**Background**

Crews that lay power cable in open trenches need a machine that drives to the trench and feeds heavy cable along it. Today they use fixed pushers, which need a crane and a mains lead at every station. We make cable-laying gear and sell it through dealers. We want a tracked, self-propelled cable conveyor with its own power supply, sold at a middle price. We expect to build 150 a year.

**Goals**

- Grip and feed cable of 20 to 240 mm diameter with a pull of 6,000 N, at 15 m/min or more. At lighter pull it should reach 23 m/min.
- Accept a cable lifted in from above, without threading its end.
- Load the cable's sides with no more than 20 N per mm of gripped length.
- Adjust to the cable by hand, with no more than 250 N on the handle.
- Travel at 40 m/min, and climb and hold on a 15 degree slope.
- Run for two hours at full pull on one filling, and be refuelled with the cable in place.
- Stop every drive from one button.
- Let a dealer's fitter renew wearing parts with hand tools.

**Constraints**

- Size: at most 1,450 mm long, 950 mm wide and 1,100 mm high, over everything that sticks out.
- Mass: at most 500 kg. Ground pressure while travelling: at most 30 kPa.
- On-board petrol supply rated 230 V, 4 kW.
- Crews carry ground stakes and ratchet straps, which may be used at full pull. Straps run 30 to 45 degrees below the horizontal.
- Rain, mud and dust; outdoor storage.
- We are a steel fabricator with a small machine shop. Our press brake can't form deep, narrow channels, and our lathe takes shafts only up to about 300 mm long.

# The design

**What 6,000 N asks for**

The pull decides most of the machine. I take a friction of 0.5 between rubber and cable jacket. Two gripping faces then need a squeeze of 6,000 / (2 x 0.5) = 6,000 N. The pull also exceeds the machine's own weight: I carry 430 kg as the nominal mass, my tally of pieces comes nearer 450 kg, and I use 450 kg (4.4 kN) below. No track holds 6 kN on that weight, so the full pull has to go into the crew's straps.

The cable must come in from above. A belt over the cable and one under it would be narrower, but the upper one blocks the way in. I stand two endless padded chains upright, one on each side, and leave the top open. Guide rollers in front and behind sit between posts 246 mm apart. The top rollers come off by their knobs.

**Gripping 20 to 240 mm**

Each belt unit slides on two 30 mm rods, 790 mm apart. One screw with left and right threads moves both units, so the cable stays in the middle. Two separate screws would let the operator push it off line. The gap runs from 14 to 246 mm, which is 116 mm of travel for each unit, or 29 turns at 4 mm a turn.

With Tr18 x 4 the lead angle is 4.5 degrees, below a friction angle of 6 to 9, so the clamp holds itself at rest. Whether the engine's shaking works it loose has to be tested; if so, the crank needs a lock. The screw lies 107 mm below the belts' middle. The squeeze therefore tips each carrier with 6,000 x 0.107 = 642 N m, and bushes in lugs 101 mm apart on two rods take 3.2 kN each. At a friction of 0.1 they add 1.3 kN to the screw's load. The crank then needs 2 x 7,300 N x 8 mm x 0.24 = 28 N m, or 175 N at its 160 mm radius. Two angles and three webs box in each carrier's 5 mm plate against the same twist.

The screw is too long for our lathe, so I make it in two halves and pin them in a coupling. The 510 mm guide rods don't fit it either, and must be bought with tapped ends.

A cable over about 186 mm would touch that coupling. It has to ride higher, on lower rollers set up the posts in 25 mm steps. At 240 mm its centre is at 908 mm instead of 867 mm. Acetal rails back the pads above and below the chain, so they still have support there.

**Driving the belts**

One motor for both belts would need a sliding shaft across 232 mm of opening. I give each unit its own 1.5 kW servo motor and 31:1 spur box, hung under the carrier. The torque is 9.6 x 31 x 0.955 = 284 N m, which is 4,660 N on a sprocket of 60.9 mm pitch radius. I allow 700 N for friction on the rail, and 1,150 N with the thickest cable. That leaves 2 x 3,510 = 7,000 N at worst, where 28:1 would leave only 6,100 N. The driver limits each motor to 6.2 A, which is 294 N m at the sprocket and inside the box's rating of 300 N m.

The chain is a 12B-2 with 84 links and tabs for 42 pads. Its rollers run on a rail of 450 HB wear steel, 464 mm long, so the cable's side load averages 6,000 / 464 = 13 N/mm. The pads are NBR moulded on steel backs. At 12,600 a year they are the one piece that earns a mould. Two M5 screws hold each pad. One M12 nut, reached under a slot in the hood, tensions the chain through a yoke that pushes the tail axle above and below its sprocket. The bolt that clamps this axle is slackened first, with the hood off.

**Tracks and travel**

Each track is 150 mm wide with 651 mm on the ground: 4,400 N / (2 x 150 x 651 mm²) = 23 kPa. Four twin road wheels a side carry it.

Each travel drive has only 176 mm between its mounting face and the machine's middle. An in-line gearmotor with a 230 mm motor won't fit in that, so I use worm boxes and lay the motors lengthwise. A 6 N m motor through 20:1 at 80 % gives 96 N m, or 1.1 kN a track at 86 mm. On 15 degrees the slope takes 1,140 N and I allow 440 N for rolling, against 2,230 N available. The two brakes of 5 N m hold 2 x 5 x 20 / 0.086 = 2,330 N before any help from worm friction. They draw 0.8 A each, which brings the 24 V supply to 2.1 A of its 2.5 A while travelling. A separate hub with two 6205 bearings carries the sprocket, so track tension stays out of the gearbox.

**Holding the machine down**

Four 10 mm lugs hang under the deck at a height of 397 mm. With straps at 35 degrees, each of the two loaded lugs sees 3,000 / cos 35 = 3.7 kN. The highest cable tips the machine with 6,000 x 0.908 = 5.4 kN m about its end wheel. Straps at 30 degrees return 5.3 kN m, and the machine's weight covers the rest.

**Steelwork for 150 a year**

That number pays for no castings. Frames are sawn tube and laser-cut, folded S235, welded. The carriers' ends, webs, angles, spines and ribs are S355. The brake can't fold the track beam's channel, so I fold an angle and weld a flat cheek to it. Bearing seats in the beams and bores in the carrier lugs are finished after welding, because the heat moves them.

**Petrol, power and cables**

The inverter set gives 4 kW, 3.5 kW continuously, and each driver is limited to 3.4 kW. That allows full pull up to 19 m/min. Two contactors let either conveying or travel run, never both. The stop button cuts both contactor coils and the supply to all four brakes, which then fall in.

The 5 L tank stands on a shelf of the conveyor frame, off the shaking engine, with a heat shield between it and the silencer. Its filler neck ends outside the frame, clear of the cable. Cables are clipped along the deck and under it. Those of the belt motors have loops that follow the clamp.

**Putting it together and servicing it**

The chassis gets its wheels first, then the conveyor frame, generator, travel drives and tracks. Each belt unit is built on the bench. The clamp, with both units on its rods, is lowered beside its place and slid across until the near legs meet the rail. The far legs and crank posts follow. Pads, acetal rails, wear rails, chains and tracks all come off with hand tools. Each idler runs back 36 mm so that the track can be levered off.

**Check against the brief**

- Cable 20 to 240 mm: met up to 170 mm, to be tested above that; the gap is 14 to 246 mm. Over 170 mm the top rollers stay off, and only its weight and the belts' grip keep the cable down. That stays open until tested at 240 mm; if the cable climbs, the posts must be taller.
- 6,000 N at 15 m/min: to be tested. The sum gives 7,000 N with the thickest cable, on assumed rail friction. A wet jacket needs more squeeze. Through rail friction, 510 / 1,150 = 44 % more uses up that margin; with 28:1 boxes, 4 % would.
- 23 m/min at lighter pull: met, 23.5 m/min.
- Cable in from above: met, with the top rollers off.
- Side load 20 N/mm: 13 N/mm on average; the peaks under single pads are to be tested.
- Handle force 250 N: 175 N, and about 190 N with the highest cable, by calculation; to be tested with dirty rods and a wet cable, for which 250 N allows at most 250 / 190 = 1.3 times the squeeze.
- 40 m/min: met, 46 m/min.
- 15 degrees: climbing met. Holding is met by calculation and still to be proved on a ramp: without worm friction the brakes hold 2,330 N, twice the slope's pull. Brakes of 2.5 N m would exceed it by only 2 %, too little against a runaway.
- Two hours: about 2.9 h at an assumed 1.7 L/h; to be tested.
- Refuelling with the cable in place: met, the filler's mouth is 374 mm from the middle and the opened carrier reaches 326 mm.
- One stop button: met.
- Wearing parts by hand tools: met for pads, rails, chains and tracks. Pressed-in bearings, seals and bushes need a puller or a press, so the target is missed for those. I ask the buyer whether a screw puller turned with a spanner may count as a hand tool; if not, these parts must come ready fitted in bolt-on units, which cost more.
- Size: met. Length is about 1,275 mm, or 1,300 mm with the tracks fully tensioned. Width is 852 mm, because the crank's grip stands 52 mm outside the deck. Height is just under 1,000 mm.
- Mass 500 kg: met, about 450 kg, which leaves 50 kg for the rain cover and any wider tracks.
- Ground pressure 30 kPa: met as an average, 23 kPa while travelling, but missed at the front. Drives, generator and belt units sit forward: by a rough tally the centre of gravity lies some 110 mm ahead of the tracks' middle, which puts about 45 kPa under the front edge. Only up to about 35 mm does that edge stay within 30 kPa, so weight must move back or the tracks become wider; the result is to be tested on soft ground.
- Supply 230 V, 4 kW: met only as a maximum, since the set gives 3.5 kW continuously. The buyer must say which is meant; 4 kW continuously needs a larger set.
- Straps at 30 to 45 degrees: met by calculation; the steepest put 4.2 kN on a lug, or 12 MPa beside its hole.
- Rain, mud and dust: missed for the generator set, to be tested for the rest. Drivers, keypad and stop button are IP65, but the generator set stands in the open. Water in its 230 V parts could give a shock, so it needs a vented rain cover. I have to work out its vents beside a silencer at 350 °C, the reach to starter, breaker and petrol tap, and its room under the sliding carriers; how hot the set under it and the petrol tank over the engine get has to be tested.
- Outdoor storage: not shown. Chain, clamp screws and shafts are blackened or bare steel and will rust; plating, or a greasing plan, must be settled before release.
- Middle price: not costed.

The model that follows has neither the rain cover nor bolt-on units for the pressed-in parts. I won't release it until the cover is worked out and tested, the ground pressure at the front is put right, the rust protection is settled, and the puller question is settled, by the buyer's yes or by bolt-on units.

design.py (build123d, millimetres) builds the pieces and their assembly, and ends with product, the parts list, where each made piece names the folder of its shop programs. Its other words: bodies: what moves as one, the first standing still; joins: how the copies of a body hold; joints: a tree, each at 0 in the pose drawn; stops: copies that meet at the end of a range; couples: gears, screws, belts and cables; followers: pushed along until they touch; cables: drawn only; order: each copy with the way it comes from, and how far; show: about six seconds of the product at work; pushed: stays until it is moved on; yearly: how many are made in a year; spec: the ratings, loads, sizes and flows of such a product; drives: what moves each axis. Part 1 of 4:

FILE: design.py
"""Tracked self-propelled cable conveyor. x runs along the cable (the worm boxes are at -x); the keypad side"near", is -y."""
import math
from functools import cache

from build123d import *


X, Y, Z = Vector(1, 0, 0), Vector(0, 1, 0), Vector(0, 0, 1)
SIDES = ENDS = (-1, 1)  # near, far; front, rear
UP = (Align.CENTER, Align.CENTER, Align.MIN)
DOWN = (Align.CENTER, Align.CENTER, Align.MAX)
LEAD = 0.5  # chamfer on turned edges
PRESS, BUSH_PRESS = 0.04, 0.07  # interference: a ground shaft in a reamed bore, a turned bronze bush
K5 = 0.01  # a ground journal over its nominal size: tight in a bearing, a transition fit in a keyed hub
PITCH = {3: 0.5, 4: 0.7, 5: 0.8, 6: 1, 8: 1.25, 10: 1.5, 12: 1.75, 16: 2}
CLINCH = {4: (5.4, 7.9, 2), 5: (6.4, 8.7, 2), 6: (8.7, 11, 4)}  # clinch nuts: hole, body, height
CLEAR = {3: 3.4, 4: 4.5, 5: 5.5, 6: 6.6, 8: 9, 10: 11, 12: 13}
B6001, B6204, B6205 = (12, 28, 8, 17.1), (20, 47, 14, 28.6), (25, 52, 15, 33.6)  # ISO 15: bore, outside, width, inner ring; all are 2RS, greased for life
WHEEL_SEAL, HUB_SEAL, SEAL_W = (28, 47), (40, 52), 7  # DIN 3760 lip seals outside the bearings of the running gear
CIRCLIP_GROOVE, CIRCLIP_T = (23.9, 1.3), 1.2  # DIN 471 for a 25 shaft
SEAT_28, SEAT_47, SEAT_52 = 27.99, 46.98, 51.98  # seats of the outer rings, M7 and N7
KEY_W, KEY_H, KEY_L = 8, 7, 40  # DIN 6885 for a 25 shaft
KEY_SEAT, KEY_HUB = 4, 3.3
SHAFT_D = 25
WALL = 3  # of all frame tubes

# Deck
DECK_L, DECK_W, DECK_Z = 1260, 800, 465
EDGE_W, EDGE_H = 40, 75
TUBE = 40  # bearers, outriggers, risers and roller posts
PLATE_T, SEAM_GAP = 3, 1
SEAMS_X = (-344, 268)
BEARER_Y = 220
WELL_Y = BEARER_Y - TUBE / 2  # the deck is open between the bearers, at the generator and at the cable way
WELL_X, CABLE_WAY_X = -190, (225, 290)
FIELD_X, FIELD_Y = DECK_L / 2 - EDGE_W, DECK_W / 2 - EDGE_W
BEARER_Z = DECK_Z - PLATE_T - TUBE / 2
UNDER_Z = BEARER_Z - TUBE / 2
CROSS, CROSS_X, CROSS_Z = 60, (-200, 235), 150
ANCHOR_X, ANCHOR_Z, ANCHOR_T = 540, 397, 10  # for straps that run 30 to 45 degrees down; lower lugs would let the full pull tip the machine
ANCHOR_R, ANCHOR_HOLE = 28, 22
TRAY_X, TRAY_L, TRAY_Z, TRAY_H = -335, 280, 345, 110

# Running gear
TRACK_Y, TRACK_W, TRACK_T = 320, 150, 24
TREAD_H, CORD = 12, 7  # CORD: depth of the cords under the running face
TRACK_LINKS, TRACK_HOLE, GUIDE_LUG = 44, (32, 26), (26, 12, 20)
SPROCKET_X, SPROCKET_Z, RUN_R = -510, 210, 79
SPROCKET_TEETH, SPROCKET_T, SPROCKET_TIP_R = 9, 20, 95
TOOTH_ROOT, TOOTH_TIP = 22, 10
IDLER_X, IDLER_Z = 519, 205  # here the path of the cords is 2640, the length of a new track
WHEEL_D, WHEEL_W, WHEEL_PITCH = 120, 38, 217
WHEELS_X = [-308 + i * WHEEL_PITCH for i in range(4)]
WHEEL_Z = WHEEL_D / 2 + TRACK_T + TREAD_H
DISH_D, DISH_HUB_D, DISH_DEPTH, DISH_R = 108, 64, 28, 4
HOUSING_D, HOUSING_W, WHEEL_GAP = 62, 58, 1
BEARING_SPAN, WHEEL_SEAT = HOUSING_W - 2 * SEAL_W, B6204[2] + SEAL_W  # over the two bearings of a wheel pair or an idler; depth of each seat
STUB_D, STUB_L, WHEEL_THREAD = 18, 13, 18  # the wheels slip on the axle's ends, and one screw through it clamps both
BEAM_X, BEAM_W, BEAM_Z = (-396, 357), 50, 110
BEAM_H, BEAM_T, BEAM_NOSE = 75, 4, (24, 14)
NOSE_T, NOSE_TOP = 8, 262
DRIVE_PLATE_Y, DRIVE_PLATE_T, DRIVE_PLATE_R, DRIVE_ARM_X = 228, 10, 66, (-420, -340)
TENSION_T, GUIDE_L, GUIDE_H, GUIDE_W = 20, 160, 90, 25
GUIDE_T, GUIDE_Y, GUIDE_NOTCH, GUIDE_NOTCH_R = 5, 50, (22, 56), 7
FORK_X, FORK_L, FORK_T, FORK_BACK_T = 413, 130, 8, 12
FORK_PLAY, FORK_BEVEL = (0.5, 0.75), 3  # at each side, and above and below; the bevels clear the channel's root radius of 5
FORK_H, FORK_Y = GUIDE_H - 2 * GUIDE_T - 2 * FORK_PLAY[1], GUIDE_Y - GUIDE_T - FORK_PLAY[0]
TENSION_RANGE, TENSION_SCREW_L = (BEAM_X[1] + TENSION_T - FORK_X, 25), 90  # back to lever the track on; out for preload and 1.8 % of wear

# Travel drive: worm box of size 63, 20:1, and a motor of 1.1 kW
BOX_Y, BOX_W, BOX_HALF = 123, 102, 72
BOX_TOP, WORM_UP, BOX_FLANGE_X = 102, 63, 97
BOX_FACE, BOX_HOLLOW, BOX_SPIGOT = 53, 56, 80
BOX_PCD, WORM_RATIO = 95, 20
TRAVEL_MOTOR = dict(frame=110, length=230, pilot=95, pcd=130, shaft=19, brake=45)
MOTOR_FLANGE_T, MOTOR_SHAFT_L, MOTOR_CAP = 12, 40, 8
PLUG_L, PLUG_Y = 22, 16
HUB_Y = BOX_Y + BOX_FACE
HUB_SEATS_Y, HUB_END_Y = (184, 267), 290
DRIVE_SHAFT_Y, DRIVE_KEYS_Y = (75, 351), (135, 322)
SPROCKET_HUB_Y, SPROCKET_HUB_L = HUB_SEATS_Y[1] + B6205[2], 70
CIRCLIP_Z = HUB_SEATS_Y[0] - DRIVE_SHAFT_Y[0]  # behind the inner bearing: it takes the track's outward thrust

# Conveyor frame
MID_X = -140
BASE_L, BASE_W, RAIL_W, RAIL_H = 980, 510, 60, 40
RAIL_Z, RAIL_TOP, RAIL_Y = DECK_Z + RAIL_H / 2, DECK_Z + RAIL_H, BASE_W / 2 - RAIL_W / 2
HOLD_U = 420  # the bolts to the deck; u is the distance from MID_X
POST_U, POST_Y, POST_TOP = BASE_L / 2 - TUBE / 2, 143, 990
ROLLER_Z, POST_HOLES, POST_PITCH, POST_HOLE_D = 970, 11, 25, 10
ROLLERS = [(MID_X + e * POST_U, z) for e in ENDS for z in (ROLLER_Z, ROLLER_Z - (POST_HOLES - 1) * POST_PITCH)]
SPINDLE_L = 2 * POST_Y - TUBE  # the posts are welded with a spindle between them
DRAIN_D, DRAIN_UP = 6, 8  # at the foot of each post
KNOB_D, KNOB_LOBES, KNOB_STUD = 58, 7, 55
ROD_U, ROD_Z, ROD_D = 395, 739, 30
LEG_T, LEG_FLANGE, LEG_U, LEG_TOP_U = 5, 24, 363, 416
LEG_FOOT_U, LEG_Z, LEG_BOLTS_U, LEG_CORNER = 468, (467, 757), (392, 447), 8
ROLLER_COLLAR, ROLLER_SEAM = 9, (34, 1.3)  # a groove sets off a collar at each end of a roller
SCREW_X, SCREW_Z = -155, 760
CRANK_POST_T, CRANK_POST_W, CRANK_POST_TOP = 10, (92, 48), 782
CRANK_POST_BOLT, CRANK_POST_HOLES_Z = 30, (684, 700)
FOOT_BOLTS_X = [MID_X + e * u for e in ENDS for u in LEG_BOLTS_U] + [SCREW_X + e * CRANK_POST_BOLT for e in ENDS]

# Clamp: ISO 2904 Tr18 x 4, left-hand on the near side and right-hand on the far side
TR_D, TR_LEAD, TR_CORE = 18, 4, 13.5
TR_NUT_D, TR_NUT_BORE, TR_PLAY = 18.5, 14, 0.15
SPIGOT_L, THREAD_L, THREAD_RELIEF = 22, 157, (13.2, 8)
SCREW_Y, SCREW_PIN_Y, CRANK_PIN_Y, PIN_D = 1, 11, 280, 6
CRANK_R, CRANK_ANGLE, CRANK_T, GRIP_END_R = 160, 215, 8, 4
CRANK_ENDS_R, SCREW_BUSH_L = (22, 15), CRANK_POST_T + 0.5  # the near bush locates the screw; the far one lets it float
WAVE_WASHER, WAVE_GAP = (15, 28, 0.5), 0.85  # DIN 137 form A, drawn flat in the middle of its gap: 1.6 high when free, solid at 0.8
CRANK_Y, CRANK_ARM_Y = BASE_W / 2 + SCREW_BUSH_L + WAVE_GAP, 356
NUT_Y, NUT_PCD = 81, 48
CABLE_D, OVERRUN = (20, 240), 6  # the belts close past the thinnest cable and open past the thickest

# Belt units
BELT_Y, BELT_Z, BELT_R = 150, 867, 88
CLAMP_RANGE = tuple((d + e * OVERRUN) / 2 - (BELT_Y - BELT_R) for e, d in zip(ENDS, CABLE_D))
CARRIER_L, CARRIER_Y, CARRIER_Z = 856, (66, 265), 797
CARRIER_T, CARRIER_SKIRTS = 5, (85, 33)
CARRIER_UNDER = CARRIER_Z - CARRIER_T
CARRIER_NOTCH, CARRIER_END_H, END_NOTCH, WEB_T = (60, 23), 42, (20, 17), 8
SKIRT_HOLE_U, SKIRT_HOLE_Z, SKIRT_HOLE_D = 268, 750, 18
LUG_T, LUG_BORE = 15, 34
ROD_LUG_R, NUT_LUG_R, BUSH_FLANGE, ROD_FLANGE = 25, 32, 3, 2
LUGS_Y = 76, BASE_W / 2 - CLAMP_RANGE[1] - ROD_FLANGE - LUG_T
# The squeeze acts above the screw and twists the carrier. Two angles close its outer edge to a box, and webs tie that to spine and nut
BOXING, WEB_H = (40, 25, 4), 30
BOXING_Y = CARRIER_Y[1] - CARRIER_T - BOXING[0]
BOXING_X = [sorted((MID_X + e * (CARRIER_L / 2 - WEB_T), SCREW_X + e * NUT_LUG_R)) for e in ENDS]
BRACKET_X, BRACKET_W, BRACKET_Z = 135, 124, 658
BRACKET_WINDOW, BRACKET_HOLES = (42, 705, 760), (49, 686)
CHAIN_P, CHAIN_TEETH, CHAIN_LINKS, CHAIN_ROLLER = 19.05, 20, 84, 12.07  # ISO 606 12B-2
CHAIN_ROWS, CHAIN_TOOTH_W, CHAIN_PLATE, CHAIN_PIN = 19.46, 10.8, 8.1, (5.72, 42.2)
TAB_H, TAB_T, TAB_W, TAB_HOLE_UP, TAB_UP = 13.5, 1.8, 28, 28.8, 40.5  # K attachments on both sides of every outer link
CHAIN_R = CHAIN_P / 2 / math.sin(math.pi / CHAIN_TEETH)
CHAIN_HALF = (CHAIN_LINKS - CHAIN_TEETH) / 4 * CHAIN_P
CHAIN_TIP_R, CHAIN_GAP_R, CHAIN_FLANK, CHAIN_HUB_L = 65, 6.15, 25, 44
HEAD_X, TAIL_X = MID_X + CHAIN_HALF, MID_X - CHAIN_HALF
SLAT_T, PAD_W, PAD_H = 3, 37.6, 128
PAD_T, PAD_EDGE, PAD_DRAFT, PAD_LAND, PAD_POCKET = 10.5, 3, 1, 0.5, 2  # PAD_LAND: the bare rim of the steel back, on which the mould shuts
SPINE_X, SPINE_W, SPINE_H, SPINE_T = (-290, 95), 80, 140, 5
SPINE_MID, SPINE_TOP = sum(SPINE_X) / 2, CARRIER_Z + SPINE_H
SPINE_SCREWS, TOP_SCREW_Y = (-150, 0, 150), 22
RIB_X, RIB_T, RIB_THREAD = -360, 12, 12
WEBS_X = [RIB_X] + [SCREW_X + e * (NUT_LUG_R + WEB_T / 2) for e in ENDS]
YOKE_L, YOKE_T, YOKE_BAR, FINGER_UP, FINGER_H = 112, 20, 25, 29, 12  # one nut pushes the tail axle above and below its sprocket
JACK_L, JACK_WINDOW = 70, (32, 72)  # the nut lies under the hood's second slot
WEAR_X, WEAR_H, WEAR_T = (-372, 92), 29, 14.8  # both rows of rollers run on it
WEAR_GROOVE, WEAR_LEAD = (13, 3), 2  # for the chain's middle plates
SLAT_RAIL_W, SLAT_RAIL_T, SLAT_RAIL_LEAD = 34, 20, (20, 3)
SLAT_RAIL_UP, SLAT_RAIL_SEAT = 51.5, (10, 14)  # behind the pads' backs above and below the chain, for a cable that lies high or low
WEAR_MID, WEAR_L = sum(WEAR_X) / 2, WEAR_X[1] - WEAR_X[0]
RETURN_W, RETURN_T, RETURN_Y = 22, 5, 71  # carries the returning pads by their backs, clear of the chain's pins
RETURN_SCREWS, RETURN_SCREW_Y = (-190, 0, 190), 67
TOP_T, TOP_W, TAIL_SLOT = 8, 104, 20
CUP_PCD, CUP_H, CUP_PILOT = 76, 22, (56, 8)  # bearing cups; the lower one's pilot reaches through the carrier and centres the gearbox
CUP_FLOAT, CUP_WASHER = 1, (8.4, 16, 1.6)  # the upper cup finds its place on the shaft, and is tightened last
HOOD_R, HOOD_T, HOOD_Z = 95, 2, 957
HOOD_X, HOOD_HALF = MID_X - 2, CHAIN_HALF + 2  # the tail wheel has 8 of take-up in it
HOOD_WRAP, HOOD_INNER, HOOD_TAPER = 105, 58, 8
HOOD_SLOTS_X, HOOD_SLOT, HOOD_SCREWS_X, HOOD_SCREW_Y = (-381, -313), (22, 64), (-275, 110), 35
HOOD_SPACER_H = HOOD_Z - HOOD_T - SPINE_TOP - TOP_T
GEAR_H, GEAR_R, GEAR_WHEELS_R, GEAR_RATIOS = 102, 62, (53, 58), (7, 31 / 7)  # two-stage spur box, 31:1
GEAR_PINIONS_R = [r / ratio for r, ratio in zip(GEAR_WHEELS_R, GEAR_RATIOS)]
GEAR_LAY = GEAR_WHEELS_R[1] + GEAR_PINIONS_R[1]
GEAR_IN = GEAR_LAY + GEAR_WHEELS_R[0] + GEAR_PINIONS_R[0]
GEAR_FEET = [(-GEAR_IN + 20, s * 52) for s in SIDES]
BELT_MOTOR = dict(frame=130, length=178, pilot=110, pcd=145, shaft=22, brake=30)
BELT_MOTOR_X, BELT_MOTOR_Z = HEAD_X - GEAR_IN, CARRIER_UNDER - GEAR_H
BELT_SHAFT_Z, BELT_KEYS_Z = 700, (745, BELT_Z)

# Generator and electrics
GEN_X, GEN_Y, MOUNT_H, MOUNTS = -340, 25, 20, [(x, y) for x in (-100, 100) for y in (-120, 120)]
GEN_Z = TRAY_Z + PLATE_T + MOUNT_H
TANK_X, TANK_Z, TANK, TANK_R, TANK_EDGE, TANK_T = -420, 640, (280, 296, 65), 30, 16, 1
TANK_FEET, TANK_FOOT_H, TAP_Y, TAP_Z = [(x, y) for x in (-50, 100) for y in (-100, 100)], 2, 130, -26
NECK_AT, NECK_D, NECK_T = (20, 160, 43), 40, 2  # the filler leaves the tank's far side and ends over the deck, outside the frame
NECK_RUN, NECK_R, NECK_ANGLE, NECK_END, NECK_THREAD = 115, 80, 45, 60, 12
SADDLE_Y, SADDLE, SADDLE_T = 235, (56, 38), 4
SHELF_X, SHELF_T, SHELF_LIP = (-490, -282), 2, 32  # the tank stands on a shelf of the frame, clear of the shaking engine
SHELF_Z = TANK_Z - TANK_FOOT_H - SHELF_T
SHIELD_X, SHIELD_Y, SHELF_WINDOW = -273, (-128, 148), ((-375, 571), (140, 102))  # heat shield; window for starter and tap
SHELF_SCREWS_X, SHELF_SCREW_Z = ((-462, -415), (-467, -294)), 620  # in the control box, and in the far rail
SILENCER_AT, SILENCER_Y, SILENCER_D = (195, 177), (-120, 30), 76  # from the generator's origin, 97 behind the tank
OUTLET = (SILENCER_AT[0], -100, 129)  # the silencer's mouth
PIPE_D, PIPE_T, PIPE_END_Z, PIPE_HOLE = 25, 2, 345, 60  # takes the exhaust down through the deck
FOAM_T, METER_FOAM_T, FOAM_GAP = 3, 2.5, 2  # free and squeezed
DRIVER_X, DRIVER_Y, DRIVER, DRIVER_CAP, DRIVER_FRAME = -518, 35, (54, 276, 128), 4, 14
DRIVER_SCREW_Y, DRIVER_GLANDS_Z, SEAT_T = 100, (527, 556, 585, 614), 4
CASE_X, CASE_W, CASE_Y = -363, 254, (-245, -160)
CASE_H, CASE_T = 250, 2
CASE_Z = RAIL_TOP + CASE_H / 2
CASE_SCREWS_X, ACCESS_D = [CASE_X + e * 85 for e in ENDS], 14
CASE_GLANDS_X, CASE_GLAND_Y = [CASE_X + 32 * i for i in range(-3, 3)], -179
CASE_DRAIN_X = -262
DOOR, DOOR_AT, DOOR_LAND, DOOR_SCREW, DOOR_SPACER_D = (234, 222), (-368, 637), 13, 7, 8
KEYPAD, KEYPAD_AT, KEYPAD_HOLE, KEYPAD_SCREWS = (146, 98, 13), (-363, 653), (120, 74), (133, 86)
KEYPAD_KEYS = [(x, y) for x in (-55, 55) for y in (16, -9)] + [(23 * i, -33) for i in range(-2, 3)]
STOP_AT, STOP_BEZEL, METER_AT, METER_HOLE = (-437, 573), (18, 24), (-309, 567), (46, 27)
DIN_AT, DIN_L, DIN_SCREW = (-350, 590), 170, 79
BOARD, BOARD_T, BOARD_AT, STANDOFF_H = (130, 76), 1.6, (-400, 694), 10
BOARD_HOLES, BOARD_HOLE_D = [(x, y) for x in (-60, 0, 60) for y in (-33, 33)], 3.2
BOARD_PLUGS = {"belt driver": (-46, -38), "travel driver": (-27, -38), "belt coil": (31, -38), "travel coil": (48, -38), "supply": (65, -14), "radio": (65, 12),
               "stop": (-52, -12), "keypad": (12, 18), "meter": (46, 24)}  # on an edge, or upright
RADIO_AT, RADIO_SCREW = (-273, 690), 30
EARTH_AT, DOOR_EARTH_AT, TRAY_EARTH_AT, STUD_D = (-443, 550), (-380, 550), (-260, 400), 6
COVER_X, COVER_Y, COVER_H = (355, 615), 207, 138
COVER_SLOPE, COVER_T = (61, 16), 1.5
COVER_VENTS_X, COVER_VENT, COVER_VENT_PITCH = 578, (44, 6), 30
SWITCH_AT, SWITCH_D, SWITCH_L = (-110, 69), 20, 35  # the battery's main switch in the cover's back
COVER_SCREWS_X, COVER_SCREW_Z, ANGLE, ANGLE_T = (400, 520), 477, 25, 4
BATTERY, BATTERY_AT, STRAP_W = (180, 165, 120), (452, -62), 30
STRAP_FOOT, BATTERY_STOP = 25, (100, 15)
TRAVEL_DRIVER, TRAVEL_DRIVER_AT, TRAVEL_DRIVER_SCREWS = (150, 100, 80), (520, 114), (120, 116)
DRIVER_PLUGS_Y, DRIVER_PLUG_Z, DRIVER_PLUG = (76, 90, 106, 120, 134, 150), 34, (13, 12)
GROMMET, GROMMET_AT = (30, 130), (390, 110)
DECK_CLIPS, RAIL_CLIPS_X = [(118, -BELT_Y), (118, BELT_Y), (-55, 0)], (-345, -290)  # hold the belt motors' cables
HANGERS_X, HANGER_Z, HANGER_CLIPS_Y = (-40, 140), 413, (-168, 0)  # the cables under the deck are clipped beneath them

# Turned pieces: (diameter, length) from z = 0 up, outside and then inside
WHEEL_SEATS = [(SEAT_47, WHEEL_SEAT), (41, HOUSING_W - 2 * WHEEL_SEAT), (SEAT_47, WHEEL_SEAT)]
WHEEL_HOUSING = [(HOUSING_D, HOUSING_W)], WHEEL_SEATS
WHEEL_AXLE = [(STUB_D - 0.03, STUB_L), (20 + K5, 14), (25, BEARING_SPAN - 28), (20 + K5, 14), (STUB_D - 0.03, STUB_L)], []
WHEEL_RIM, WHEEL_BORE = [(WHEEL_SEAL[0], SEAL_W + WHEEL_GAP), (WHEEL_D, WHEEL_W)], (STUB_D, STUB_L + 1)
WHEEL_L = SEAL_W + WHEEL_GAP + WHEEL_W
ROAD_WHEEL = WHEEL_RIM, [WHEEL_BORE, (0, WHEEL_L - WHEEL_BORE[1])]
INNER_WHEEL = WHEEL_RIM, [WHEEL_BORE, (0, WHEEL_L - WHEEL_BORE[1] - DISH_DEPTH), (DISH_D, DISH_DEPTH)]
IDLER = [(62, 16), (2 * RUN_R, HOUSING_W - 32), (62, 16)], WHEEL_SEATS
IDLER_AXLE = [(20 + K5, 2 * FORK_Y)], []
SPACER_L = FORK_Y - FORK_T - BEARING_SPAN / 2 - 0.1
IDLER_SPACER = [(WHEEL_SEAL[0], SPACER_L)], [(20.5, SPACER_L)]
DRIVE_HUB = [(115, DRIVE_PLATE_Y - HUB_Y), (70, HUB_END_Y - DRIVE_PLATE_Y)], [(BOX_SPIGOT + 0.05, 4), (SEAT_52, 19), (46, 68), (SEAT_52, 23)]
DRIVE_SHAFT = [(SHAFT_D + K5, 124), (32, 68), (SHAFT_D + K5, 84)], []
SPROCKET_HUB = [(33, 1), (HUB_SEAL[0], 9), (65, 18), (55, SPROCKET_HUB_L - 28)], [(SHAFT_D, SPROCKET_HUB_L)]
END_WASHER = [(56, 5)], [(CLEAR[10], 5)]
BUSH_D = 20
THREAD_BUSH = [(16, 2), (BUSH_D, 18)], []  # the step takes the weld, which is dressed flush
ROLLER = [(35, SPINDLE_L - 4)], [(SEAT_28, 8), (25, SPINDLE_L - 20), (SEAT_28, 8)]
SPINDLE = [(12 + K5, 10), (16, SPINDLE_L - 20), (12 + K5, 10)], []
ROD_BUSH = [(42, ROD_FLANGE), (LUG_BORE + PRESS, 14)], [(ROD_D + 0.08, 14 + ROD_FLANGE)]
COLLAR_L = 2 * (CARRIER_Y[0] + CLAMP_RANGE[0])
STOP_COLLAR = [(50, COLLAR_L)], [(ROD_D + 0.1, COLLAR_L)]
LEFT_SCREW, RIGHT_SCREW = (([(TR_CORE - 0.04, SPIGOT_L), (TR_D, 229), (14.94, journal)], []) for journal in (39, 16))
CLAMP_NUT = [(LUG_BORE - 0.05, LUG_T), (60, 10), (34, 10)], [(TR_NUT_BORE, LUG_T + 20)]
COUPLING = [(28, 42)], [(TR_CORE, 42)]
SCREW_SEAT_D = 22
SCREW_BUSH = [(30, BUSH_FLANGE), (SCREW_SEAT_D + BUSH_PRESS, SCREW_BUSH_L)], [(15.06, SCREW_BUSH_L + BUSH_FLANGE)]
CRANK_HUB = [(28, CRANK_ARM_Y - CRANK_Y), (24, CRANK_T)], [(15, CRANK_ARM_Y - CRANK_Y + CRANK_T)]
CRANK_GRIP = [(12, CRANK_T), (20, 88)], []
BEARING_CUP = [(CUP_PILOT[0] - 0.05, CUP_PILOT[1]), (96, CUP_H)], [(46, CUP_PILOT[1] + CUP_H - 15), (SEAT_52, 15)]
BELT_SHAFT = [(SHAFT_D + K5, CARRIER_Z + CUP_H - BELT_SHAFT_Z), (32, 26), (SHAFT_D + K5, 85)], []
CHAIN_SPAN = CHAIN_ROWS + CHAIN_TOOTH_W
CHAIN_BLANK = [(70, (CHAIN_HUB_L - CHAIN_SPAN) / 2), (2 * CHAIN_TIP_R, CHAIN_SPAN), (70, (CHAIN_HUB_L - CHAIN_SPAN) / 2)]
CHAIN_GROOVE = (100, CHAIN_ROWS - CHAIN_TOOTH_W)
HEAD_SPROCKET = CHAIN_BLANK, [(SHAFT_D, CHAIN_HUB_L)]
TAIL_SPROCKET = CHAIN_BLANK, [(SEAT_52, 15), (46, CHAIN_HUB_L - 30), (SEAT_52, 15)]
SLEEVE_L = (SPINE_H - CHAIN_HUB_L) / 2
TAIL_AXLE = [(SHAFT_D + K5, CARRIER_T + SLEEVE_L + 15), (32, CHAIN_HUB_L - 30), (SHAFT_D + K5, SLEEVE_L + 14.5)], []  # its foot rides in the carrier's slot
TAIL_SLEEVE = [(32, SLEEVE_L)], [(SHAFT_D + 0.1, SLEEVE_L)]
HEAD_SLEEVE = [(32, SLEEVE_L - CUP_H)], [(SHAFT_D + 0.1, SLEEVE_L - CUP_H)]
THREAD_DEPTH = {8: 20, 10: 24, 12: 28}  # in the ends of shafts


# ---------------------------------------------------------------- sketches and features that several pieces share

def length_of(turned):
    return sum(length for _, length in turned[0])


def half_outline(turned):
    """(r, z) corners of a turned piece, up the outside and down the inside, with a lead-in on every edge."""
    def wall(rows):
        z, points = 0, []
        for d, length in rows:
            points += [Vector(d / 2, z), Vector(d / 2, z + length)]
            z += length
        return points
    corners = wall(turned[0]) + wall(turned[1] or [(0, length_of(turned))])[::-1]
    out = []
    for a, b, c in zip(corners[-1:] + corners, corners, corners[1:] + corners[:1]):
        lead = min(LEAD, (a - b).length / 2.5, (c - b).length / 2.5)
        out += [b + (a - b).normalized() * lead, b + (c - b).normalized() * lead] if b.X and (b - a).cross(c - b).Z > 0 else [b]
    return [(p.X, p.Y) for p in out]


def outline(points, plane=Plane.XY, radius=0):
    with BuildSketch(plane) as sketch:
        Polygon(*points, align=None)
        if radius:
            fillet(sketch.vertices(), radius)
    return sketch.sketch


def half_section(turned):
    return outline(half_outline(turned), Plane.XZ)


def box_section(w, h, wall=WALL, plane=Plane.YZ):
    with BuildSketch(plane) as sketch:
        RectangleRounded(w, h, wall)
        Rectangle(w - 2 * wall, h - 2 * wall, mode=Mode.SUBTRACT)
    return sketch.sketch


def angle_section(w, h, t):
    return outline([(0, 0), (w, 0), (w, t), (t, t), (t, h), (0, h)], Plane.YZ)


def lug_outline(r, rise, bore):
    with BuildSketch() as sketch:
        Circle(r)
        Rectangle(2 * r, rise, align=(Align.CENTER, Align.MIN))
        Circle(bore / 2, mode=Mode.SUBTRACT)
    return sketch.sketch


def folded_section(line, t, plane):
    """Sheet of thickness t along a mid-line, bent at each corner with an inside radius of t."""
    line = [Vector(*p) for p in line]
    ways = [(b - a).normalized() for a, b in zip(line, line[1:])]
    corners = []
    for p, a, b in zip(line, ways[:1] + ways, ways + ways[-1:]):
        left = Z.cross(a + b) * (t / 2 / (1 + a.dot(b)))
        corners.append((p + left, p - left, a.cross(b).Z))
    with BuildSketch(plane) as sketch:
        Polygon(*[c[1] for c in corners], *[c[0] for c in corners[::-1]], align=None)
        for left, right, turn in corners[1:-1]:
            for p, inside in ((left, turn > 0), (right, turn < 0)):
                fillet(sketch.vertices().sort_by_distance(p)[0], t if inside else 2 * t)
    return sketch.sketch


def polar(r, degrees, centre=(0, 0)):
    return centre[0] + r * math.cos(math.radians(degrees)), centre[1] + r * math.sin(math.radians(degrees))


def circle_of(pcd, count=4, start=45):
    return [polar(pcd / 2, start + 360 * i / count) for i in range(count)]


def corners_of(size, centre=(0, 0)):
    return [(centre[0] + a * size[0] / 2, centre[1] + b * size[1] / 2) for a in ENDS for b in ENDS]


def wraps(wheels):
    """A band drawn clockwise round wheels (x, y, r): for each, the directions at which the band meets and leaves it."""
    leaves = [math.degrees(math.atan2(b[1] - a[1], b[0] - a[0]) + math.acos((a[2] - b[2]) / math.dist(a[:2], b[:2]))) for a, b in zip(wheels, wheels[1:] + wheels[:1])]
    return [(leave + (meet - leave) % 360, leave) for meet, leave in zip(leaves[-1:] + leaves, leaves)]


def band(wheels, out=0):
    """The face that a taut band encloses, `out` beyond the wheels."""
    arcs = [[polar(r + out, a, (x, y)) for a in (meet, (meet + leave) / 2, leave)] for (x, y, r), (meet, leave) in zip(wheels, wraps(wheels))]
    with BuildSketch() as sketch:
        with BuildLine():
            for arc, following in zip(arcs[::-1], arcs[-2::-1] + arcs[-1:]):
                ThreePointArc(*arc[::-1])
                Line(arc[0], following[2])
        make_face()
    return sketch.sketch


def at(x, y, z, up=Z, ahead=None):
    """A place: the piece's z points along `up`, its x along `ahead`."""
    return Location(Plane((x, y, z), x_dir=ahead or (Y if abs(up.X) > 0.5 else X), z_dir=up))


def holes(d, points, plane=Plane.XY, depth=None):
    """Holes through all, or from the plane down to a depth."""
    with Locations(*[plane.location * Pos(p) for p in points]):
        Cylinder(d / 2, depth or 2 * DECK_L, align=DOWN if depth else Align.CENTER, mode=Mode.SUBTRACT)


def blind_threads(d, depth, points, plane):
    """Tapped holes, drilled three pitches deeper."""
    holes(d, points, plane, depth)
    holes(d - PITCH[d], points, plane, depth + 3 * PITCH[d])


def end_threads(d, length, ends=ENDS):
    for e in ends:
        blind_threads(d, THREAD_DEPTH[d], [(0, 0)], Plane((0, 0, length * (e > 0)), z_dir=Z * e))


def key_seats(places):
    with BuildSketch(Plane.YZ.offset(SHAFT_D / 2 - KEY_SEAT)) as seats:
        with Locations([(0, z) for z in places]):
            SlotOverall(KEY_L, KEY_W, rotation=90)
    extrude(seats.sketch, KEY_H, mode=Mode.SUBTRACT)


def keyway(d=SHAFT_D, width=KEY_W):
    Box(d / 2 + KEY_HUB, width, 2 * DECK_L, align=(Align.MIN, Align.CENTER, Align.CENTER), mode=Mode.SUBTRACT)


def mitres(length):
    """Trims a tube along x at 45 degrees, its long side at -y."""
    for e in ENDS:
        split(bisect_by=Plane((e * length / 2, 0, 0), z_dir=(-e, -1, 0)))


def block(size, centre=(0, 0, 0), mode=Mode.ADD):
    with Locations(centre):
        Box(*size, mode=mode)


def boss(d, start, end, centre=(0, 0), plane=Plane.XY, mode=Mode.ADD):
    with Locations(plane.location * Pos(*centre, start)):
        Cylinder(d / 2, end - start, align=UP, mode=mode)


def groove(d, start, end):
    """A ring groove in a round piece, down to the diameter d."""
    revolve(outline([(d / 2, start), (d, start), (d, end), (d / 2, end)], Plane.XZ), Axis.Z, mode=Mode.SUBTRACT)


def turned(rows):
    with BuildPart() as part:
        revolve(half_section(rows), Axis.Z)
    return part.part


# ---------------------------------------------------------------- chassis

def deck_edge(length):
    with BuildPart() as part:
        extrude(box_section(EDGE_W, EDGE_H), length / 2, both=True)
        mitres(length - EDGE_W)
    return part.part


@cache
def make_deck_side():
    return deck_edge(DECK_L)


@cache
def make_deck_end():
    return deck_edge(DECK_W)


HOLD_X = [MID_X + e * HOLD_U for e in ENDS]
OUTRIGGER_L = FIELD_Y - BEARER_Y - TUBE / 2
RISER_L = UNDER_Z - CROSS_Z - CROSS / 2
CROSS_L = 2 * TRACK_Y - BEAM_W


@cache
def make_bearer():
    with BuildPart() as part:
        extrude(box_section(TUBE, TUBE), FIELD_X, both=True)
        holes(BUSH_D, [(x, 0) for x in HOLD_X], Plane.XY.offset(TUBE / 2), WALL)
    return part.part


@cache
def make_outrigger():
    with BuildPart() as part:
        extrude(box_section(TUBE, TUBE), OUTRIGGER_L / 2, both=True)
    return part.part


@cache
def make_riser():
    with BuildPart() as part:
        extrude(box_section(TUBE, TUBE), RISER_L / 2, both=True)
    return part.part


@cache
def make_cross_tube():
    with BuildPart() as part:
        extrude(box_section(CROSS, CROSS), CROSS_L / 2, both=True)
    return part.part


@cache
def make_anchor_lug():
    with BuildPart() as part:
        extrude(lug_outline(ANCHOR_R, TRAY_Z + TRAY_H - ANCHOR_Z, ANCHOR_HOLE), ANCHOR_T / 2, both=True)
    return part.part


def deck_field(x0, x1, y0=-FIELD_Y):
    x0, x1 = (x - e * SEAM_GAP / 2 * (x in SEAMS_X) for e, x in zip(ENDS, (x0, x1)))
    return outline([(x0, y0), (x1, y0), (x1, FIELD_Y), (x0, FIELD_Y)])


@cache
def make_front_plate():
    with BuildPart() as part:
        extrude(deck_field(-FIELD_X, SEAMS_X[0], WELL_Y), PLATE_T)
        holes(CLEAR[12], [(HOLD_X[0], BEARER_Y)])
    return part.part


@cache
def make_middle_plate():
    with BuildPart() as part:
        extrude(deck_field(*SEAMS_X), PLATE_T)
        with BuildSketch():
            with Locations((WELL_X - DECK_L / 2, 0), (CABLE_WAY_X[0] + DECK_L / 2, 0)):
                RectangleRounded(DECK_L, 2 * WELL_Y, 10)
        extrude(amount=PLATE_T, mode=Mode.SUBTRACT)
        holes(3, DECK_CLIPS)
        holes(PIPE_HOLE, [(GEN_X + OUTLET[0], GEN_Y + OUTLET[1])])
    return part.part


STRAP_SCREWS = [(BATTERY_AT[0], BATTERY_AT[1] + s * (BATTERY[1] / 2 + 16)) for s in SIDES]
DRIVER_SCREWS = corners_of(TRAVEL_DRIVER_SCREWS, TRAVEL_DRIVER_AT)


@cache
def make_rear_plate():
    with BuildPart() as part:
        extrude(deck_field(SEAMS_X[1], FIELD_X), PLATE_T)
        with BuildSketch():
            with Locations((CABLE_WAY_X[1] - DECK_L / 2, 0)):
                RectangleRounded(DECK_L, 2 * WELL_Y, 10)
            with Locations(GROMMET_AT):
                SlotOverall(*GROMMET[::-1], rotation=90)
        extrude(amount=PLATE_T, mode=Mode.SUBTRACT)
        holes(CLEAR[12], [(HOLD_X[1], s * BEARER_Y) for s in SIDES])
        holes(CLINCH[5][0], STRAP_SCREWS + DRIVER_SCREWS)
    return part.part


TRAY_BOLTS = [(GEN_X - TRAY_X + x, GEN_Y + y) for x, y in MOUNTS]


@cache
def make_generator_tray():
    y, z = WELL_Y - PLATE_T / 2, PLATE_T / 2
    with BuildPart() as part:
        extrude(folded_section([(-y, TRAY_H), (-y, z), (y, z), (y, TRAY_H)], PLATE_T, Plane.YZ), TRAY_L / 2, both=True)
        holes(CLEAR[8], TRAY_BOLTS)
        holes(STUD_D, [(TRAY_EARTH_AT[0] - TRAY_X, TRAY_EARTH_AT[1] - TRAY_Z)], Plane.XZ, WELL_Y)
        with BuildSketch():
            with GridLocations(50, 0, 3, 1):
                SlotOverall(260, 25, rotation=90)  # cooling air
        extrude(amount=PLATE_T, mode=Mode.SUBTRACT)
    return part.part


@cache
def make_cable_hanger():
    y, z, top = WELL_Y - PLATE_T / 2, PLATE_T / 2, TRAY_Z + TRAY_H - HANGER_Z
    with BuildPart() as part:
        extrude(folded_section([(-y, top), (-y, z), (y, z), (y, top)], PLATE_T, Plane.YZ), STRAP_W / 2, both=True)
        holes(3, [(0, y) for y in HANGER_CLIPS_Y])
    return part.part


@cache
def make_battery_stop():
    with BuildPart() as part:
        Box(*BATTERY_STOP, PLATE_T, align=(Align.CENTER, Align.MIN, Align.MIN))
    return part.part


def saddles(plane):
    """Cuts a beam's lower edge for the wheel housings, and bevels its nose."""
    holes(HOUSING_D, [(x, WHEEL_Z - BEAM_Z) for x in WHEELS_X], plane)
    extrude(outline([(BEAM_X[0], 0), (BEAM_X[0] + BEAM_NOSE[0], 0), (BEAM_X[0], BEAM_NOSE[1])], plane), BEAM_W, both=True, mode=Mode.SUBTRACT)


def track_beam(s):
    """Outer side and top."""
    # The inner side is a cheek of its own, since the brake can't fold so deep a channel
    y, top = s * (BEAM_W - BEAM_T) / 2, BEAM_H - BEAM_T / 2
    with BuildPart() as part:
        extrude(folded_section([(y, 0), (y, top), (-s * BEAM_W / 2, top)], BEAM_T, Plane.YZ.offset(BEAM_X[0])), BEAM_X[1] - BEAM_X[0], dir=X)
        saddles(Plane.XZ)
    return part.part


@cache
def make_near_beam():
    return track_beam(-1)


@cache
def make_far_beam():
    return track_beam(1)


@cache
def make_beam_cheek():
    with BuildPart() as part:
        block((BEAM_X[1] - BEAM_X[0], BEAM_H - BEAM_T, BEAM_T), (sum(BEAM_X) / 2, (BEAM_H - BEAM_T) / 2, 0))
        saddles(Plane.XY)
    return part.part


@cache
def make_nose_plate():
    """Shuts the beam and ties it to the drive plate; x runs outward from the middle of the machine."""
    inner, outer, low = DRIVE_PLATE_Y + DRIVE_PLATE_T, TRACK_Y + BEAM_W / 2, BEAM_Z + BEAM_NOSE[1]
    with BuildPart() as part:
        extrude(outline([(inner, low), (outer, low), (outer, BEAM_Z + BEAM_H), (outer - BEAM_W, NOSE_TOP), (inner, NOSE_TOP)]), NOSE_T / 2, both=True)
    return part.part


@cache
def make_drive_plate():
    """Carries hub and worm box; its origin is the sprocket's axis."""
    r, back = DRIVE_PLATE_R, CROSS_X[0] - CROSS / 2 - SPROCKET_X
    a, b = (x - SPROCKET_X for x in DRIVE_ARM_X)
    low, top = CROSS_Z - CROSS / 2 - SPROCKET_Z, UNDER_Z - SPROCKET_Z
    with BuildPart() as part:
        with BuildSketch():
            with BuildLine():
                Polyline((0, -r), (a, low), (back, low), (back, low + CROSS), (b, r), (b, top), (a, top), (a, r), (0, r))
                ThreePointArc((0, r), (-r, 0), (0, -r))
            make_face()
            Circle(DRIVE_HUB[0][1][0] / 2 + 0.15, mode=Mode.SUBTRACT)
            with Locations((WHEELS_X[0] - SPROCKET_X, WHEEL_Z - SPROCKET_Z)):
                Circle(WHEEL_D / 2 + 4, mode=Mode.SUBTRACT)  # lets the inner road wheel in
        extrude(amount=DRIVE_PLATE_T / 2, both=True)
        holes(CLEAR[8], circle_of(BOX_PCD))
    return part.part


@cache
def make_tension_plate():
    """Its origin is the tension screw's axis."""
    with BuildPart() as part:
        with BuildSketch():
            Rectangle(2 * GUIDE_Y, GUIDE_H)
            Rectangle(BEAM_W, IDLER_Z - WHEEL_Z - HOUSING_D / 2, align=(Align.CENTER, Align.MAX))
        extrude(amount=TENSION_T)
        holes(16, [(0, 0)])
    return part.part


@cache
def make_idler_guide():
    """A channel along x, its back at z = 0."""
    with BuildPart() as part:
        with BuildSketch(Plane.YZ):
            Rectangle(GUIDE_H, GUIDE_W, align=(Align.CENTER, Align.MIN))
            with Locations((0, GUIDE_T)):
                Rectangle(GUIDE_H - 2 * GUIDE_T, GUIDE_W, align=(Align.CENTER, Align.MIN), mode=Mode.SUBTRACT)
        extrude(amount=GUIDE_L)
        with BuildSketch():
            with Locations((GUIDE_L, 0)):
                RectangleRounded(2 * GUIDE_NOTCH[0], GUIDE_NOTCH[1], GUIDE_NOTCH_R)
        extrude(amount=GUIDE_T, mode=Mode.SUBTRACT)
    return part.part


@cache
def make_wheel_housing():
    return turned(WHEEL_HOUSING)


COVER_ANGLE_X, COVER_ANGLE_L = sum(COVER_SCREWS_X) / 2, COVER_SCREWS_X[1] - COVER_SCREWS_X[0] + 40


@cache
def make_cover_angle():
    with BuildPart() as part:
        extrude(angle_section(ANGLE, ANGLE, ANGLE_T), COVER_ANGLE_L / 2, both=True)
        holes(4, [(x - COVER_ANGLE_X, COVER_SCREW_Z - DECK_Z) for x in COVER_SCREWS_X], Plane.XZ)
    return part.part


# ---------------------------------------------------------------- running gear

@cache
def make_wheel_axle():
    with BuildPart() as part:
        revolve(half_section(WHEEL_AXLE), Axis.Z)
        holes(CLEAR[10], [(0, 0)])
    return part.part


@cache
def make_road_wheel():
    with BuildPart() as part:
        revolve(half_section(ROAD_WHEEL), Axis.Z)
        floor, over = WHEEL_L - DISH_DEPTH, WHEEL_L + DISH_DEPTH
        revolve(outline([(DISH_HUB_D / 2, floor), (DISH_D / 2, floor), (DISH_D / 2, over), (DISH_HUB_D / 2, over)], Plane.XZ, DISH_R), Axis.Z, mode=Mode.SUBTRACT)
        blind_threads(10, WHEEL_THREAD, [(0, 0)], Plane((0, 0, WHEEL_BORE[1]), X, -Z))
    return part.part


@cache
def make_inner_wheel():
    with BuildPart() as part:
        revolve(half_section(INNER_WHEEL), Axis.Z)
        holes(CLEAR[10], [(0, 0)])
    return part.part


@cache
def make_idler():
    return turned(IDLER)


@cache
def make_idler_axle():
    return turned(IDLER_AXLE)


@cache
def make_idler_spacer():
    return turned(IDLER_SPACER)


@cache
def fork_blank():
    with BuildPart() as part:
        Box(FORK_L, FORK_H, FORK_T, align=(Align.MIN, Align.CENTER, Align.CENTER))
        holes(B6204[0] + 0.3, [(IDLER_X - FORK_X, 0)])
    return part.part


@cache
def make_fork_cheek():
    """Its bevelled face, at +z, slides in the channel."""
    with BuildPart() as part:
        add(fork_blank())
        chamfer(part.edges().group_by(Axis.Z)[-1].filter_by(Axis.X), FORK_BEVEL)
    return part.part


@cache
def make_fork_back():
    with BuildPart() as part:
        Box(2 * (FORK_Y - FORK_T), FORK_H, FORK_BACK_T, align=UP)
    return part.part


@cache
def make_drive_hub():
    with BuildPart() as part:
        revolve(half_section(DRIVE_HUB), Axis.Z)
        holes(CLEAR[8], circle_of(BOX_PCD))
    return part.part


@cache
def make_drive_shaft():
    with BuildPart() as part:
        revolve(half_section(DRIVE_SHAFT), Axis.Z)
        groove(CIRCLIP_GROOVE[0], CIRCLIP_Z - CIRCLIP_GROOVE[1], CIRCLIP_Z)
        key_seats([y - DRIVE_SHAFT_Y[0] for y in DRIVE_KEYS_Y])
        end_threads(10, length_of(DRIVE_SHAFT), [1])
    return part.part


@cache
def make_sprocket_hub():
    with BuildPart() as part:
        revolve(half_section(SPROCKET_HUB), Axis.Z)
        keyway()
    return part.part


@cache
def make_track_sprocket():
    root = RUN_R - 4
    with BuildPart() as part:
        with BuildSketch():
            Circle(RUN_R - 0.1)
            with PolarLocations(0, SPROCKET_TEETH):
                Polygon((root, -TOOTH_ROOT / 2), (SPROCKET_TIP_R, -TOOTH_TIP / 2), (SPROCKET_TIP_R, TOOTH_TIP / 2), (root, TOOTH_ROOT / 2), align=None)
            Circle(SPROCKET_HUB[0][-1][0] / 2 + 0.15, mode=Mode.SUBTRACT)
        extrude(amount=SPROCKET_T / 2, both=True)
    return part.part


@cache
def make_end_washer():
    return turned(END_WASHER)


TRACK_WHEELS = [(SPROCKET_X, SPROCKET_Z, RUN_R), (IDLER_X, IDLER_Z, RUN_R), (WHEELS_X[-1], WHEEL_Z, WHEEL_D / 2), (WHEELS_X[0], WHEEL_Z, WHEEL_D / 2)]


def track_stations(phase):
    """A place at each pitch of the running face, from the sprocket's front on; y points outward."""
    runs, angles = [], wraps(TRACK_WHEELS)
    for wheel, following, (meet, leave) in zip(TRACK_WHEELS, TRACK_WHEELS[1:] + TRACK_WHEELS[:1], angles):
        runs.append((math.radians(meet - leave) * (wheel[2] + CORD), wheel, meet, leave))
        runs.append((math.dist(polar(wheel[2], leave, wheel), polar(following[2], leave, following)), wheel, leave, leave))
    total, start = sum(run[0] for run in runs), math.radians((angles[0][0] - 180) % 360) * (RUN_R + CORD)
    for i in range(TRACK_LINKS):
        s = (start + (i + phase) * total / TRACK_LINKS) % total
        for length, wheel, meet, leave in runs:
            if s <= length:
                break
            s -= length
        angle = meet + (leave - meet) * s / length
        yield Location((*polar(s * (meet == leave), angle - 90, polar(wheel[2], angle, wheel)), 0), angle - 90)


@cache
def make_track():
    lug_l, lug_w, lug_h = GUIDE_LUG
    crown = TRACK_T + TREAD_H
    with BuildPart() as part:
        extrude(band(TRACK_WHEELS, TRACK_T) - band(TRACK_WHEELS), TRACK_W / 2, both=True)
        with BuildSketch(Plane.XY.offset(TRACK_HOLE[1] / 2 + 2)):
            with Locations(*track_stations(0.5)):
                Polygon((-lug_l / 2, 4), (-lug_l / 5, -lug_h), (lug_l / 5, -lug_h), (lug_l / 2, 4), align=None)
        guides = extrude(amount=lug_w, mode=Mode.PRIVATE)
        add([guides, guides.mirror(Plane.XY)])
        for s in SIDES:
            for start, end, half, shift in ((6, 40, 15, 0), (40, TRACK_W / 2 - 4, 21, 0.16)):
                with BuildSketch(Plane.XY.offset(s * start)):
                    with Locations(*track_stations(0.42 + shift + s * 0.08)):
                        Polygon((-half - 4, TRACK_T - 4), (half + 4, TRACK_T - 4), (half - 4, crown), (4 - half, crown), align=None)
                extrude(amount=s * (end - start))
        with Locations(*[place * Pos(0, TRACK_T / 2) for place in track_stations(0)]):
            Box(TRACK_HOLE[0], 2.2 * TRACK_T, TRACK_HOLE[1], mode=Mode.SUBTRACT)
        Box(DECK_L, TREAD_H, TRACK_W, align=(Align.CENTER, Align.MAX, Align.CENTER), mode=Mode.SUBTRACT)  # flattened on the ground
    return part.part


# ---------------------------------------------------------------- conveyor frame, rollers and clamp

def base_side(s):
    """Its outer face is at -y."""
    with BuildPart() as part:
        extrude(box_section(RAIL_W, RAIL_H), BASE_L / 2, both=True)
        mitres(BASE_L - RAIL_W)
        holes(BUSH_D, [(s * (MID_X - x), 0) for x in FOOT_BOLTS_X], Plane.XZ.offset(RAIL_W / 2), WALL)
        for d, plane in ((CLEAR[12], Plane.XY), (BUSH_D, Plane.XY.offset(RAIL_H))):  # the screw's head goes in through the top wall
            holes(d, [(x - MID_X, RAIL_Y - BEARER_Y) for x in HOLD_X], plane, RAIL_H)
        if s < 0:
            for d, plane in ((ACCESS_D, Plane.XY), (CLEAR[6], Plane.XY.offset(RAIL_H))):
                holes(d, [(x - MID_X, 0) for x in CASE_SCREWS_X], plane, RAIL_H)
        else:
            holes(3, [(MID_X - x, 0) for x in RAIL_CLIPS_X], Plane.XY.offset(RAIL_H), RAIL_H)
            holes(5, [(MID_X - x, 0) for x in SHELF_SCREWS_X[1]], Plane.XZ.offset(RAIL_W / 2), WALL)
    return part.part


@cache
def make_near_rail():
    return base_side(-1)


@cache
def make_far_rail():
    return base_side(1)


@cache
def make_base_end():
    with BuildPart() as part:
        extrude(box_section(RAIL_W, RAIL_H), BASE_W / 2, both=True)
        mitres(BASE_W - RAIL_W)
    return part.part


@cache
def make_thread_bush():
    with BuildPart() as part:
        revolve(half_section(THREAD_BUSH), Axis.Z)
        holes(12, [(0, 0)])
    return part.part


SEAT_L = BASE_W - 2 * RAIL_W


@cache
def make_driver_seat():
    """An angle; the driver stands on its face z = 0."""
    with BuildPart() as part:
        extrude(angle_section(TUBE, TUBE, SEAT_T), SEAT_L / 2, both=True)
        holes(CLEAR[6], [(DRIVER_Y + s * DRIVER_SCREW_Y, TUBE / 2) for s in SIDES])
    return part.part


POST_L = POST_TOP - RAIL_TOP
POST_HOLES_X = [ROLLER_Z - RAIL_TOP - i * POST_PITCH for i in range(POST_HOLES)]


@cache
def make_roller_post():
    with BuildPart() as part:
        extrude(box_section(TUBE, TUBE), POST_L)
        holes(POST_HOLE_D, [(x, 0) for x in POST_HOLES_X])
        holes(DRAIN_D, [(DRAIN_UP, 0)], Plane.XY.offset(TUBE), TUBE)
    return part.part

def leg(hand):
    """x is u, y the height; the plate lies on z = 0 and the flange turns toward the machine, where it stands on the rail. hand: 1 or -1."""
    t, (low, top) = LEG_T, LEG_Z
    edge = LEG_U + 2 * t + 3
    with BuildPart() as part:
        section = [(LEG_U + t / 2, hand * (t - LEG_FLANGE)), (LEG_U + t / 2, hand * t / 2), (LEG_FOOT_U, hand * t / 2)]
        extrude(folded_section(section, t, Plane.XZ.offset(-low)), top - low, dir=Y)
        extrude(outline([(LEG_FOOT_U, low), (LEG_FOOT_U, top), (LEG_TOP_U, top)]), LEG_FLANGE, both=True, mode=Mode.SUBTRACT)
        extrude(outline([(0, low), (edge, low), (edge, RAIL_TOP), (0, RAIL_TOP)]), LEG_FLANGE, both=True, mode=Mode.SUBTRACT)
        fillet([part.edges().filter_by(Axis.Z).sort_by_distance(corner)[0] for corner in ((LEG_TOP_U, top, 0), (LEG_FOOT_U, low, 0), (edge, low, 0))], LEG_CORNER)
        holes(CLEAR[12], [(ROD_U, ROD_Z), *[(u, RAIL_Z) for u in LEG_BOLTS_U]])
    return part.part


@cache
def make_right_leg():
    return leg(1)


@cache
def make_left_leg():
    return leg(-1)


@cache
def make_crank_post():
    """Its origin is the clamp screw's axis."""
    (foot, head), low, top = CRANK_POST_W, LEG_Z[0] - SCREW_Z, CRANK_POST_TOP - SCREW_Z
    with BuildPart() as part:
        extrude(outline([(-foot / 2, low), (foot / 2, low), (head / 2, top), (-head / 2, top)], radius=5), CRANK_POST_T)
        holes(SCREW_SEAT_D, [(0, 0)])
        holes(CLEAR[12], [(e * CRANK_POST_BOLT, RAIL_Z - SCREW_Z) for e in ENDS])
        holes(CLEAR[6], [(0, z - SCREW_Z) for z in CRANK_POST_HOLES_Z])
    return part.part


@cache
def make_guide_rod():
    with BuildPart() as part:
        Cylinder(ROD_D / 2, BASE_W, align=UP)
        end_threads(12, BASE_W)
    return part.part


@cache
def make_stop_collar():
    with BuildPart() as part:
        revolve(half_section(STOP_COLLAR), Axis.Z)
        holes(8, [(0, COLLAR_L / 2)], Plane.YZ.offset(25), 25)
    return part.part


def helical_groove(inner, outer, widths, start, turns, left):
    """One solid a turn; its section is widths[0] wide at the radius inner, widths[1] at outer, and lies about z = start on +x."""
    section = outline([(inner, -widths[0] / 2), (outer, -widths[1] / 2), (outer, widths[1] / 2), (inner, widths[0] / 2)], Plane.XZ).face()
    turn = Solid.sweep(section, Wire([Edge.make_helix(TR_LEAD, TR_LEAD, (inner + outer) / 2, lefthand=left)]), is_frenet=True)
    return [Pos(0, 0, start + i * TR_LEAD) * turn for i in range(turns)]


def tr_gap(r, way):
    """Width of the thread's gap at a radius: way is 1 on the screw, -1 in the nut."""
    return TR_LEAD / 2 + TR_PLAY + way * (2 * r - (TR_D - TR_LEAD / 2)) * math.tan(math.radians(15))


def clamp_screw(left):
    # Half of the screw, since in one piece it is too long for the lathe
    inner, outer = TR_CORE / 2, TR_D / 2 + 0.5
    with BuildPart() as part:
        revolve(half_section(LEFT_SCREW if left else RIGHT_SCREW), Axis.Z)
        groove(THREAD_RELIEF[0], SPIGOT_L + THREAD_L, SPIGOT_L + THREAD_L + THREAD_RELIEF[1])
        for turn in helical_groove(inner, outer, (tr_gap(inner, 1), tr_gap(outer, 1)), 5 * TR_LEAD, 41, left):
            add(turn, mode=Mode.SUBTRACT, clean=False)
        holes(PIN_D, [(0, y - SCREW_Y) for y in [SCREW_PIN_Y] + [CRANK_PIN_Y] * left], Plane.YZ)
    return part.part


@cache
def make_left_screw():
    return clamp_screw(True)


@cache
def make_right_screw():
    return clamp_screw(False)


def clamp_nut(left):
    inner, outer = TR_NUT_BORE / 2 - 0.5, TR_NUT_D / 2
    with BuildPart() as part:
        revolve(half_section(CLAMP_NUT), Axis.Z)
        holes(CLEAR[6], circle_of(NUT_PCD))
        for turn in helical_groove(inner, outer, (tr_gap(inner, -1), tr_gap(outer, -1)), -TR_LEAD / 2, 10, left):
            add(turn, mode=Mode.SUBTRACT, clean=False)
    return part.part


@cache
def make_left_nut():
    return clamp_nut(True)


@cache
def make_right_nut():
    return clamp_nut(False)


COUPLING_PINS = [length_of(COUPLING) / 2 + s * SCREW_PIN_Y for s in SIDES]


@cache
def make_screw_coupling():
    with BuildPart() as part:
        revolve(half_section(COUPLING), Axis.Z)
        holes(PIN_D, [(0, z) for z in COUPLING_PINS], Plane.YZ)
    return part.part


@cache
def make_screw_bush():
    return turned(SCREW_BUSH)


@cache
def make_crank_hub():
    with BuildPart() as part:
        revolve(half_section(CRANK_HUB), Axis.Z)
        holes(PIN_D, [(0, CRANK_PIN_Y - CRANK_Y)], Plane.YZ)
    return part.part


@cache
def make_crank_arm():
    with BuildPart() as part:
        extrude(band([(0, 0, CRANK_ENDS_R[0]), (CRANK_R, 0, CRANK_ENDS_R[1])]), CRANK_T, dir=Z)
        holes(CRANK_HUB[0][1][0] + 0.2, [(0, 0)])
        holes(CRANK_GRIP[0][0][0] + 0.2, [(CRANK_R, 0)])
    return part.part


@cache
def make_crank_grip():
    with BuildPart() as part:
        revolve(half_section(CRANK_GRIP), Axis.Z)
        boss(CRANK_GRIP[0][1][0], length_of(CRANK_GRIP) - GRIP_END_R, length_of(CRANK_GRIP))
        fillet(part.edges().group_by(Axis.Z)[-1], GRIP_END_R)
    return part.part


@cache
def make_guide_roller():
    with BuildPart() as part:
        revolve(half_section(ROLLER), Axis.Z)
        for z in (ROLLER_COLLAR, length_of(ROLLER) - ROLLER_COLLAR - ROLLER_SEAM[1]):
            groove(ROLLER_SEAM[0], z, z + ROLLER_SEAM[1])
    return part.part


@cache
def make_roller_spindle():
    with BuildPart() as part:
        revolve(half_section(SPINDLE), Axis.Z)
        end_threads(8, SPINDLE_L)
    return part.part


# ---------------------------------------------------------------- belt units

def carrier(s):
    """Built over the belt's middle line, its top at z = 0; s is the side."""
    t = CARRIER_T
    inner, outer = (s * (y - BELT_Y) for y in CARRIER_Y)
    a, b = inner + s * t / 2, outer - s * t / 2
    with BuildPart() as part:
        extrude(folded_section([(a, -CARRIER_SKIRTS[0]), (a, -t / 2), (b, -t / 2), (b, -CARRIER_SKIRTS[1])], t, Plane.YZ), CARRIER_L / 2, both=True)
        skirt = Plane.XZ.offset(t - a)
        holes(44, [(e * ROD_U, ROD_Z - CARRIER_Z) for e in ENDS], skirt, 2 * t)
        holes(32, [(SCREW_X - MID_X, SCREW_Z - CARRIER_Z)], skirt, 2 * t)
        holes(SKIRT_HOLE_D, [(e * SKIRT_HOLE_U, SKIRT_HOLE_Z - CARRIER_Z) for e in ENDS], skirt, 2 * t)
        block((CARRIER_NOTCH[0], 2 * t, CARRIER_NOTCH[1]), (SCREW_X - MID_X, b, CARRIER_NOTCH[1] / 2 - CARRIER_SKIRTS[1]), Mode.SUBTRACT)
        bearing_holes(CUP_PILOT[0] + 0.3, CLEAR[8], 45, SHAFT_D + 0.4)
        holes(CLEAR[8], [(CHAIN_HALF + x, y) for x, y in GEAR_FEET])
        holes(5, [(WEAR_MID + x - MID_X, s * RETURN_SCREW_Y) for x in RETURN_SCREWS])
    return part.part
